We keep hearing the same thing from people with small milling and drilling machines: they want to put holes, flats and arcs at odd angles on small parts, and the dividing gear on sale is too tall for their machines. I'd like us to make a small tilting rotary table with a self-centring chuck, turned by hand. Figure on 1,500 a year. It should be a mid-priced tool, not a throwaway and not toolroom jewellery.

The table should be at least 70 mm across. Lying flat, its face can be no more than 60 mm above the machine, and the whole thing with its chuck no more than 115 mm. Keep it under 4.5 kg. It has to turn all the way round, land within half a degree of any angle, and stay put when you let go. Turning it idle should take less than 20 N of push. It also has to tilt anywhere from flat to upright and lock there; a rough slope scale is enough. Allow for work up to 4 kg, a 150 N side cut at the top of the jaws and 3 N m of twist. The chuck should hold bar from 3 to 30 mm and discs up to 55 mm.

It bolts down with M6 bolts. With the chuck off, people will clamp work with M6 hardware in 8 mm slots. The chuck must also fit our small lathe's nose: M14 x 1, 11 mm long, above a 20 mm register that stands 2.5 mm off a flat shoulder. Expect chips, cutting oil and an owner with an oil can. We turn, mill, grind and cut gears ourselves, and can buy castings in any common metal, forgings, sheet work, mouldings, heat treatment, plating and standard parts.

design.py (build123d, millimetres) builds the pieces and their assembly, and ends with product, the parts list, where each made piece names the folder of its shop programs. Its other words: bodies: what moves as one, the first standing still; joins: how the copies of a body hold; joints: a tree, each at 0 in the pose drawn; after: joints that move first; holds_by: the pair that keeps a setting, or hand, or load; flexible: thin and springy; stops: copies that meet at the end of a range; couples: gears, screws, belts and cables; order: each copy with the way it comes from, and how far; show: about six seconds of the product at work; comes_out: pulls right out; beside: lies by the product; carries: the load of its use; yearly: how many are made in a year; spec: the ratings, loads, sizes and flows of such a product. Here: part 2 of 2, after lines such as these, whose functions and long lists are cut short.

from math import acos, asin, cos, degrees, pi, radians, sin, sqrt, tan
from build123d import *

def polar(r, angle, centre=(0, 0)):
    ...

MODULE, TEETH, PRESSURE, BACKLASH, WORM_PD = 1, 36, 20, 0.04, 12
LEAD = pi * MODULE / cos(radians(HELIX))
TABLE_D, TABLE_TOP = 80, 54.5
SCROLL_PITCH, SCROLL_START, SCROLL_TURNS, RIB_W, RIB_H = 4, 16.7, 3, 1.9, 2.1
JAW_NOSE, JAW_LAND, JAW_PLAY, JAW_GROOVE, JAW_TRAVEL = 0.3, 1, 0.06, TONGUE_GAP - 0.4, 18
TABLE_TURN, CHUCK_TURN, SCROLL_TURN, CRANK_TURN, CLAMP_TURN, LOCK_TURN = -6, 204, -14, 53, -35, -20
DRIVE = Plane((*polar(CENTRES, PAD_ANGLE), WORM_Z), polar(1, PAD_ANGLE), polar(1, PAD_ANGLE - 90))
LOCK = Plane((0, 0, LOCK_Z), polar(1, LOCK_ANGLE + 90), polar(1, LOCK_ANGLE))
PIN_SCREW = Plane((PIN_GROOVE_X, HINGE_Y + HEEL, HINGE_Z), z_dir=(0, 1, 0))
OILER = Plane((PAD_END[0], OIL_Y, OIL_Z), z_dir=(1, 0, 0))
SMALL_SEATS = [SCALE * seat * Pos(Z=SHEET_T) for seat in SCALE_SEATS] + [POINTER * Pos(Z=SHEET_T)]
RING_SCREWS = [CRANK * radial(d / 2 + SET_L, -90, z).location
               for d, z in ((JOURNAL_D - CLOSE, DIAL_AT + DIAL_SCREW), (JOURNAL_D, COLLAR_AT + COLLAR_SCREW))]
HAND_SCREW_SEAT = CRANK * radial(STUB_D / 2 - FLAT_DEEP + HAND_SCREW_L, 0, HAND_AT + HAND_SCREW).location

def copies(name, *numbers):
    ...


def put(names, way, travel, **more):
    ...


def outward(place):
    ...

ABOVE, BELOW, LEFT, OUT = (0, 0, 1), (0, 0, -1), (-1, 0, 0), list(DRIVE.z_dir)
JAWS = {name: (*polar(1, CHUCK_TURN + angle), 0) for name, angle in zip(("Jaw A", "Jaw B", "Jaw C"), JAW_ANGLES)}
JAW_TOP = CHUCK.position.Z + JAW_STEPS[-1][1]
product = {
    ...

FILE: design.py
    "stops": [{"joint": "tilt", "at": 0, "between": ["Housing-1", "Base-1"]},
              {"joint": "tilt", "at": 90, "between": ["Housing-1", "Base-1"]},
              {"joint": "lock", "at": 0, "between": ["Lock screw-1", "Table-1"]},
              {"joint": "scroll", "at": 0, "between": ["Jaw A-1", "Jaw B-1"]}],
    "couples": [{"follows": "table", "drive": "crank", "ratio": 1 / TEETH, "between": ["Worm wheel-1", "Worm shaft-1"]},
                *[{"follows": name, "drive": "scroll", "ratio": SCROLL_PITCH / 360, "between": [f"{name}-1", "Scroll-1"]} for name in JAWS]],
    "order": [
        put("Base-1", ABOVE, 10),
        {"group": "head", "steps": [
            put("Housing-1", ABOVE, 10),
            put("Oiler-1", OILER.z_dir, 8),
            put("Bearing outer ring-1, Bearing inner ring-1", ABOVE, 30),
            put("Bearing circlip-1", ABOVE, 25),
            {"group": "table", "steps": [put("Table-1", ABOVE, 10), put("Worm wheel-1", BELOW, 25)]},
            put("@table", ABOVE, 30),
            put("Retaining washer-1", BELOW, 10),
            put("Retaining screw-1", BELOW, 15),
            put("Jam screw-1", ABOVE, 35),
            put("Worm shaft-1", OUT, 55, lead=LEAD, at=list(DRIVE.origin)),
            put("Worm sleeve-1", OUT, 80), put(copies("Flange screw", 1, 2), OUT, 15),
            put("Wave washer-1", OUT, 40), put("Dial-1", OUT, 40), put("Collar-1", OUT, 30),
            put(copies("Ring set screw", 1, 2), outward(RING_SCREWS[0]), 8),
            put("Handwheel-1", OUT, 25), put("Wheel set screw-1", outward(HAND_SCREW_SEAT), 8), put("Handle-1", OUT, 10),
            put("Lock screw-1", LOCK.z_dir, 16)]},
        put("@head", ABOVE, 40),
        put("Hinge pin-1", LEFT, 105),
        put("Pin set screw-1", PIN_SCREW.z_dir, 8),
        put("Clamp washer-1", LEFT, 5),
        put("Clamp bolt-1", LEFT, 28),
        put("Tilt scale-1", (0, -sqrt(0.5), sqrt(0.5)), 15),
        *[put(f"{name}-{k}", outward(SMALL_SEATS[k - 1]), 8) for k in (1, 2) for name in ("Small washer", "Pan screw")],
        put("Pointer-1", (0, -sqrt(0.5), sqrt(0.5)), 15), put("Small washer-3", LEFT, 8), put("Pan screw-3", LEFT, 8),
        *[put(f"T-nut-{k + 1}", (*polar(1, TABLE_TURN + 90 * k), 0), 28) for k in range(4)],
        put("Backplate-1", ABOVE, 10),
        put(copies("T-nut screw", 1, 2, 3, 4), ABOVE, 20),
        {"group": "chuck", "steps": [
            put("Chuck body-1", ABOVE, 10), put("Scroll-1", BELOW, 20), put("Circlip-1", BELOW, 8),
            *[put(f"{name}-1", way, 35) for name, way in JAWS.items()]]},  # wound in by the scroll
        put("@chuck", ABOVE, 15),  # screwed onto the nose
        put(copies("T-nut", 5, 6, 7), ABOVE, 10),
        put(copies("T-nut screw", 5, 6, 7), ABOVE, 10),
        put(copies("Tommy bar", 1, 2), ABOVE, 10),
    ],
    "show": [{"move": {"scroll": 720}, "seconds": 1.2}, {"move": {"lock": 180, "clamp": 90}, "seconds": 0.5},
             {"move": {"tilt": 60}, "seconds": 1.2}, {"move": {"clamp": 0}, "seconds": 0.3},
             {"move": {"crank": 3240}, "seconds": 3, "steady": True}],
    "beside": copies("T-nut", 5, 6, 7) + copies("T-nut screw", 5, 6, 7) + copies("Tommy bar", 1, 2),
    "carries": [{"on": ["Chuck body-1"], "newtons": 50}],
    "spec": {
        "size": [None, None, JAW_TOP],
        "grams": 3800,
        "mates": [["Table-1", "T-slot 8", [*polar(30, TABLE_TURN), TABLE_TOP], [*polar(1, TABLE_TURN), 0]],
                  ["Backplate-1", "M14x1"], ["Chuck body-1", "M14x1"]],
        "work": [{"drive": "crank", "by": "finger", "out": "table", "travel": 360 / TEETH, "newtons": 2000},
                 {"drive": "scroll", "by": "hand", "out": "Jaw A", "travel": JAW_TRAVEL, "newtons": 700}],  # with the two tommy bars
        "loads": [{"on": "Chuck body-1", "newtons": 150, "way": [0, 1, 0], "at": [0, 0, JAW_TOP]}, {"joint": "table", "newton_metres": 3}],
    },
}
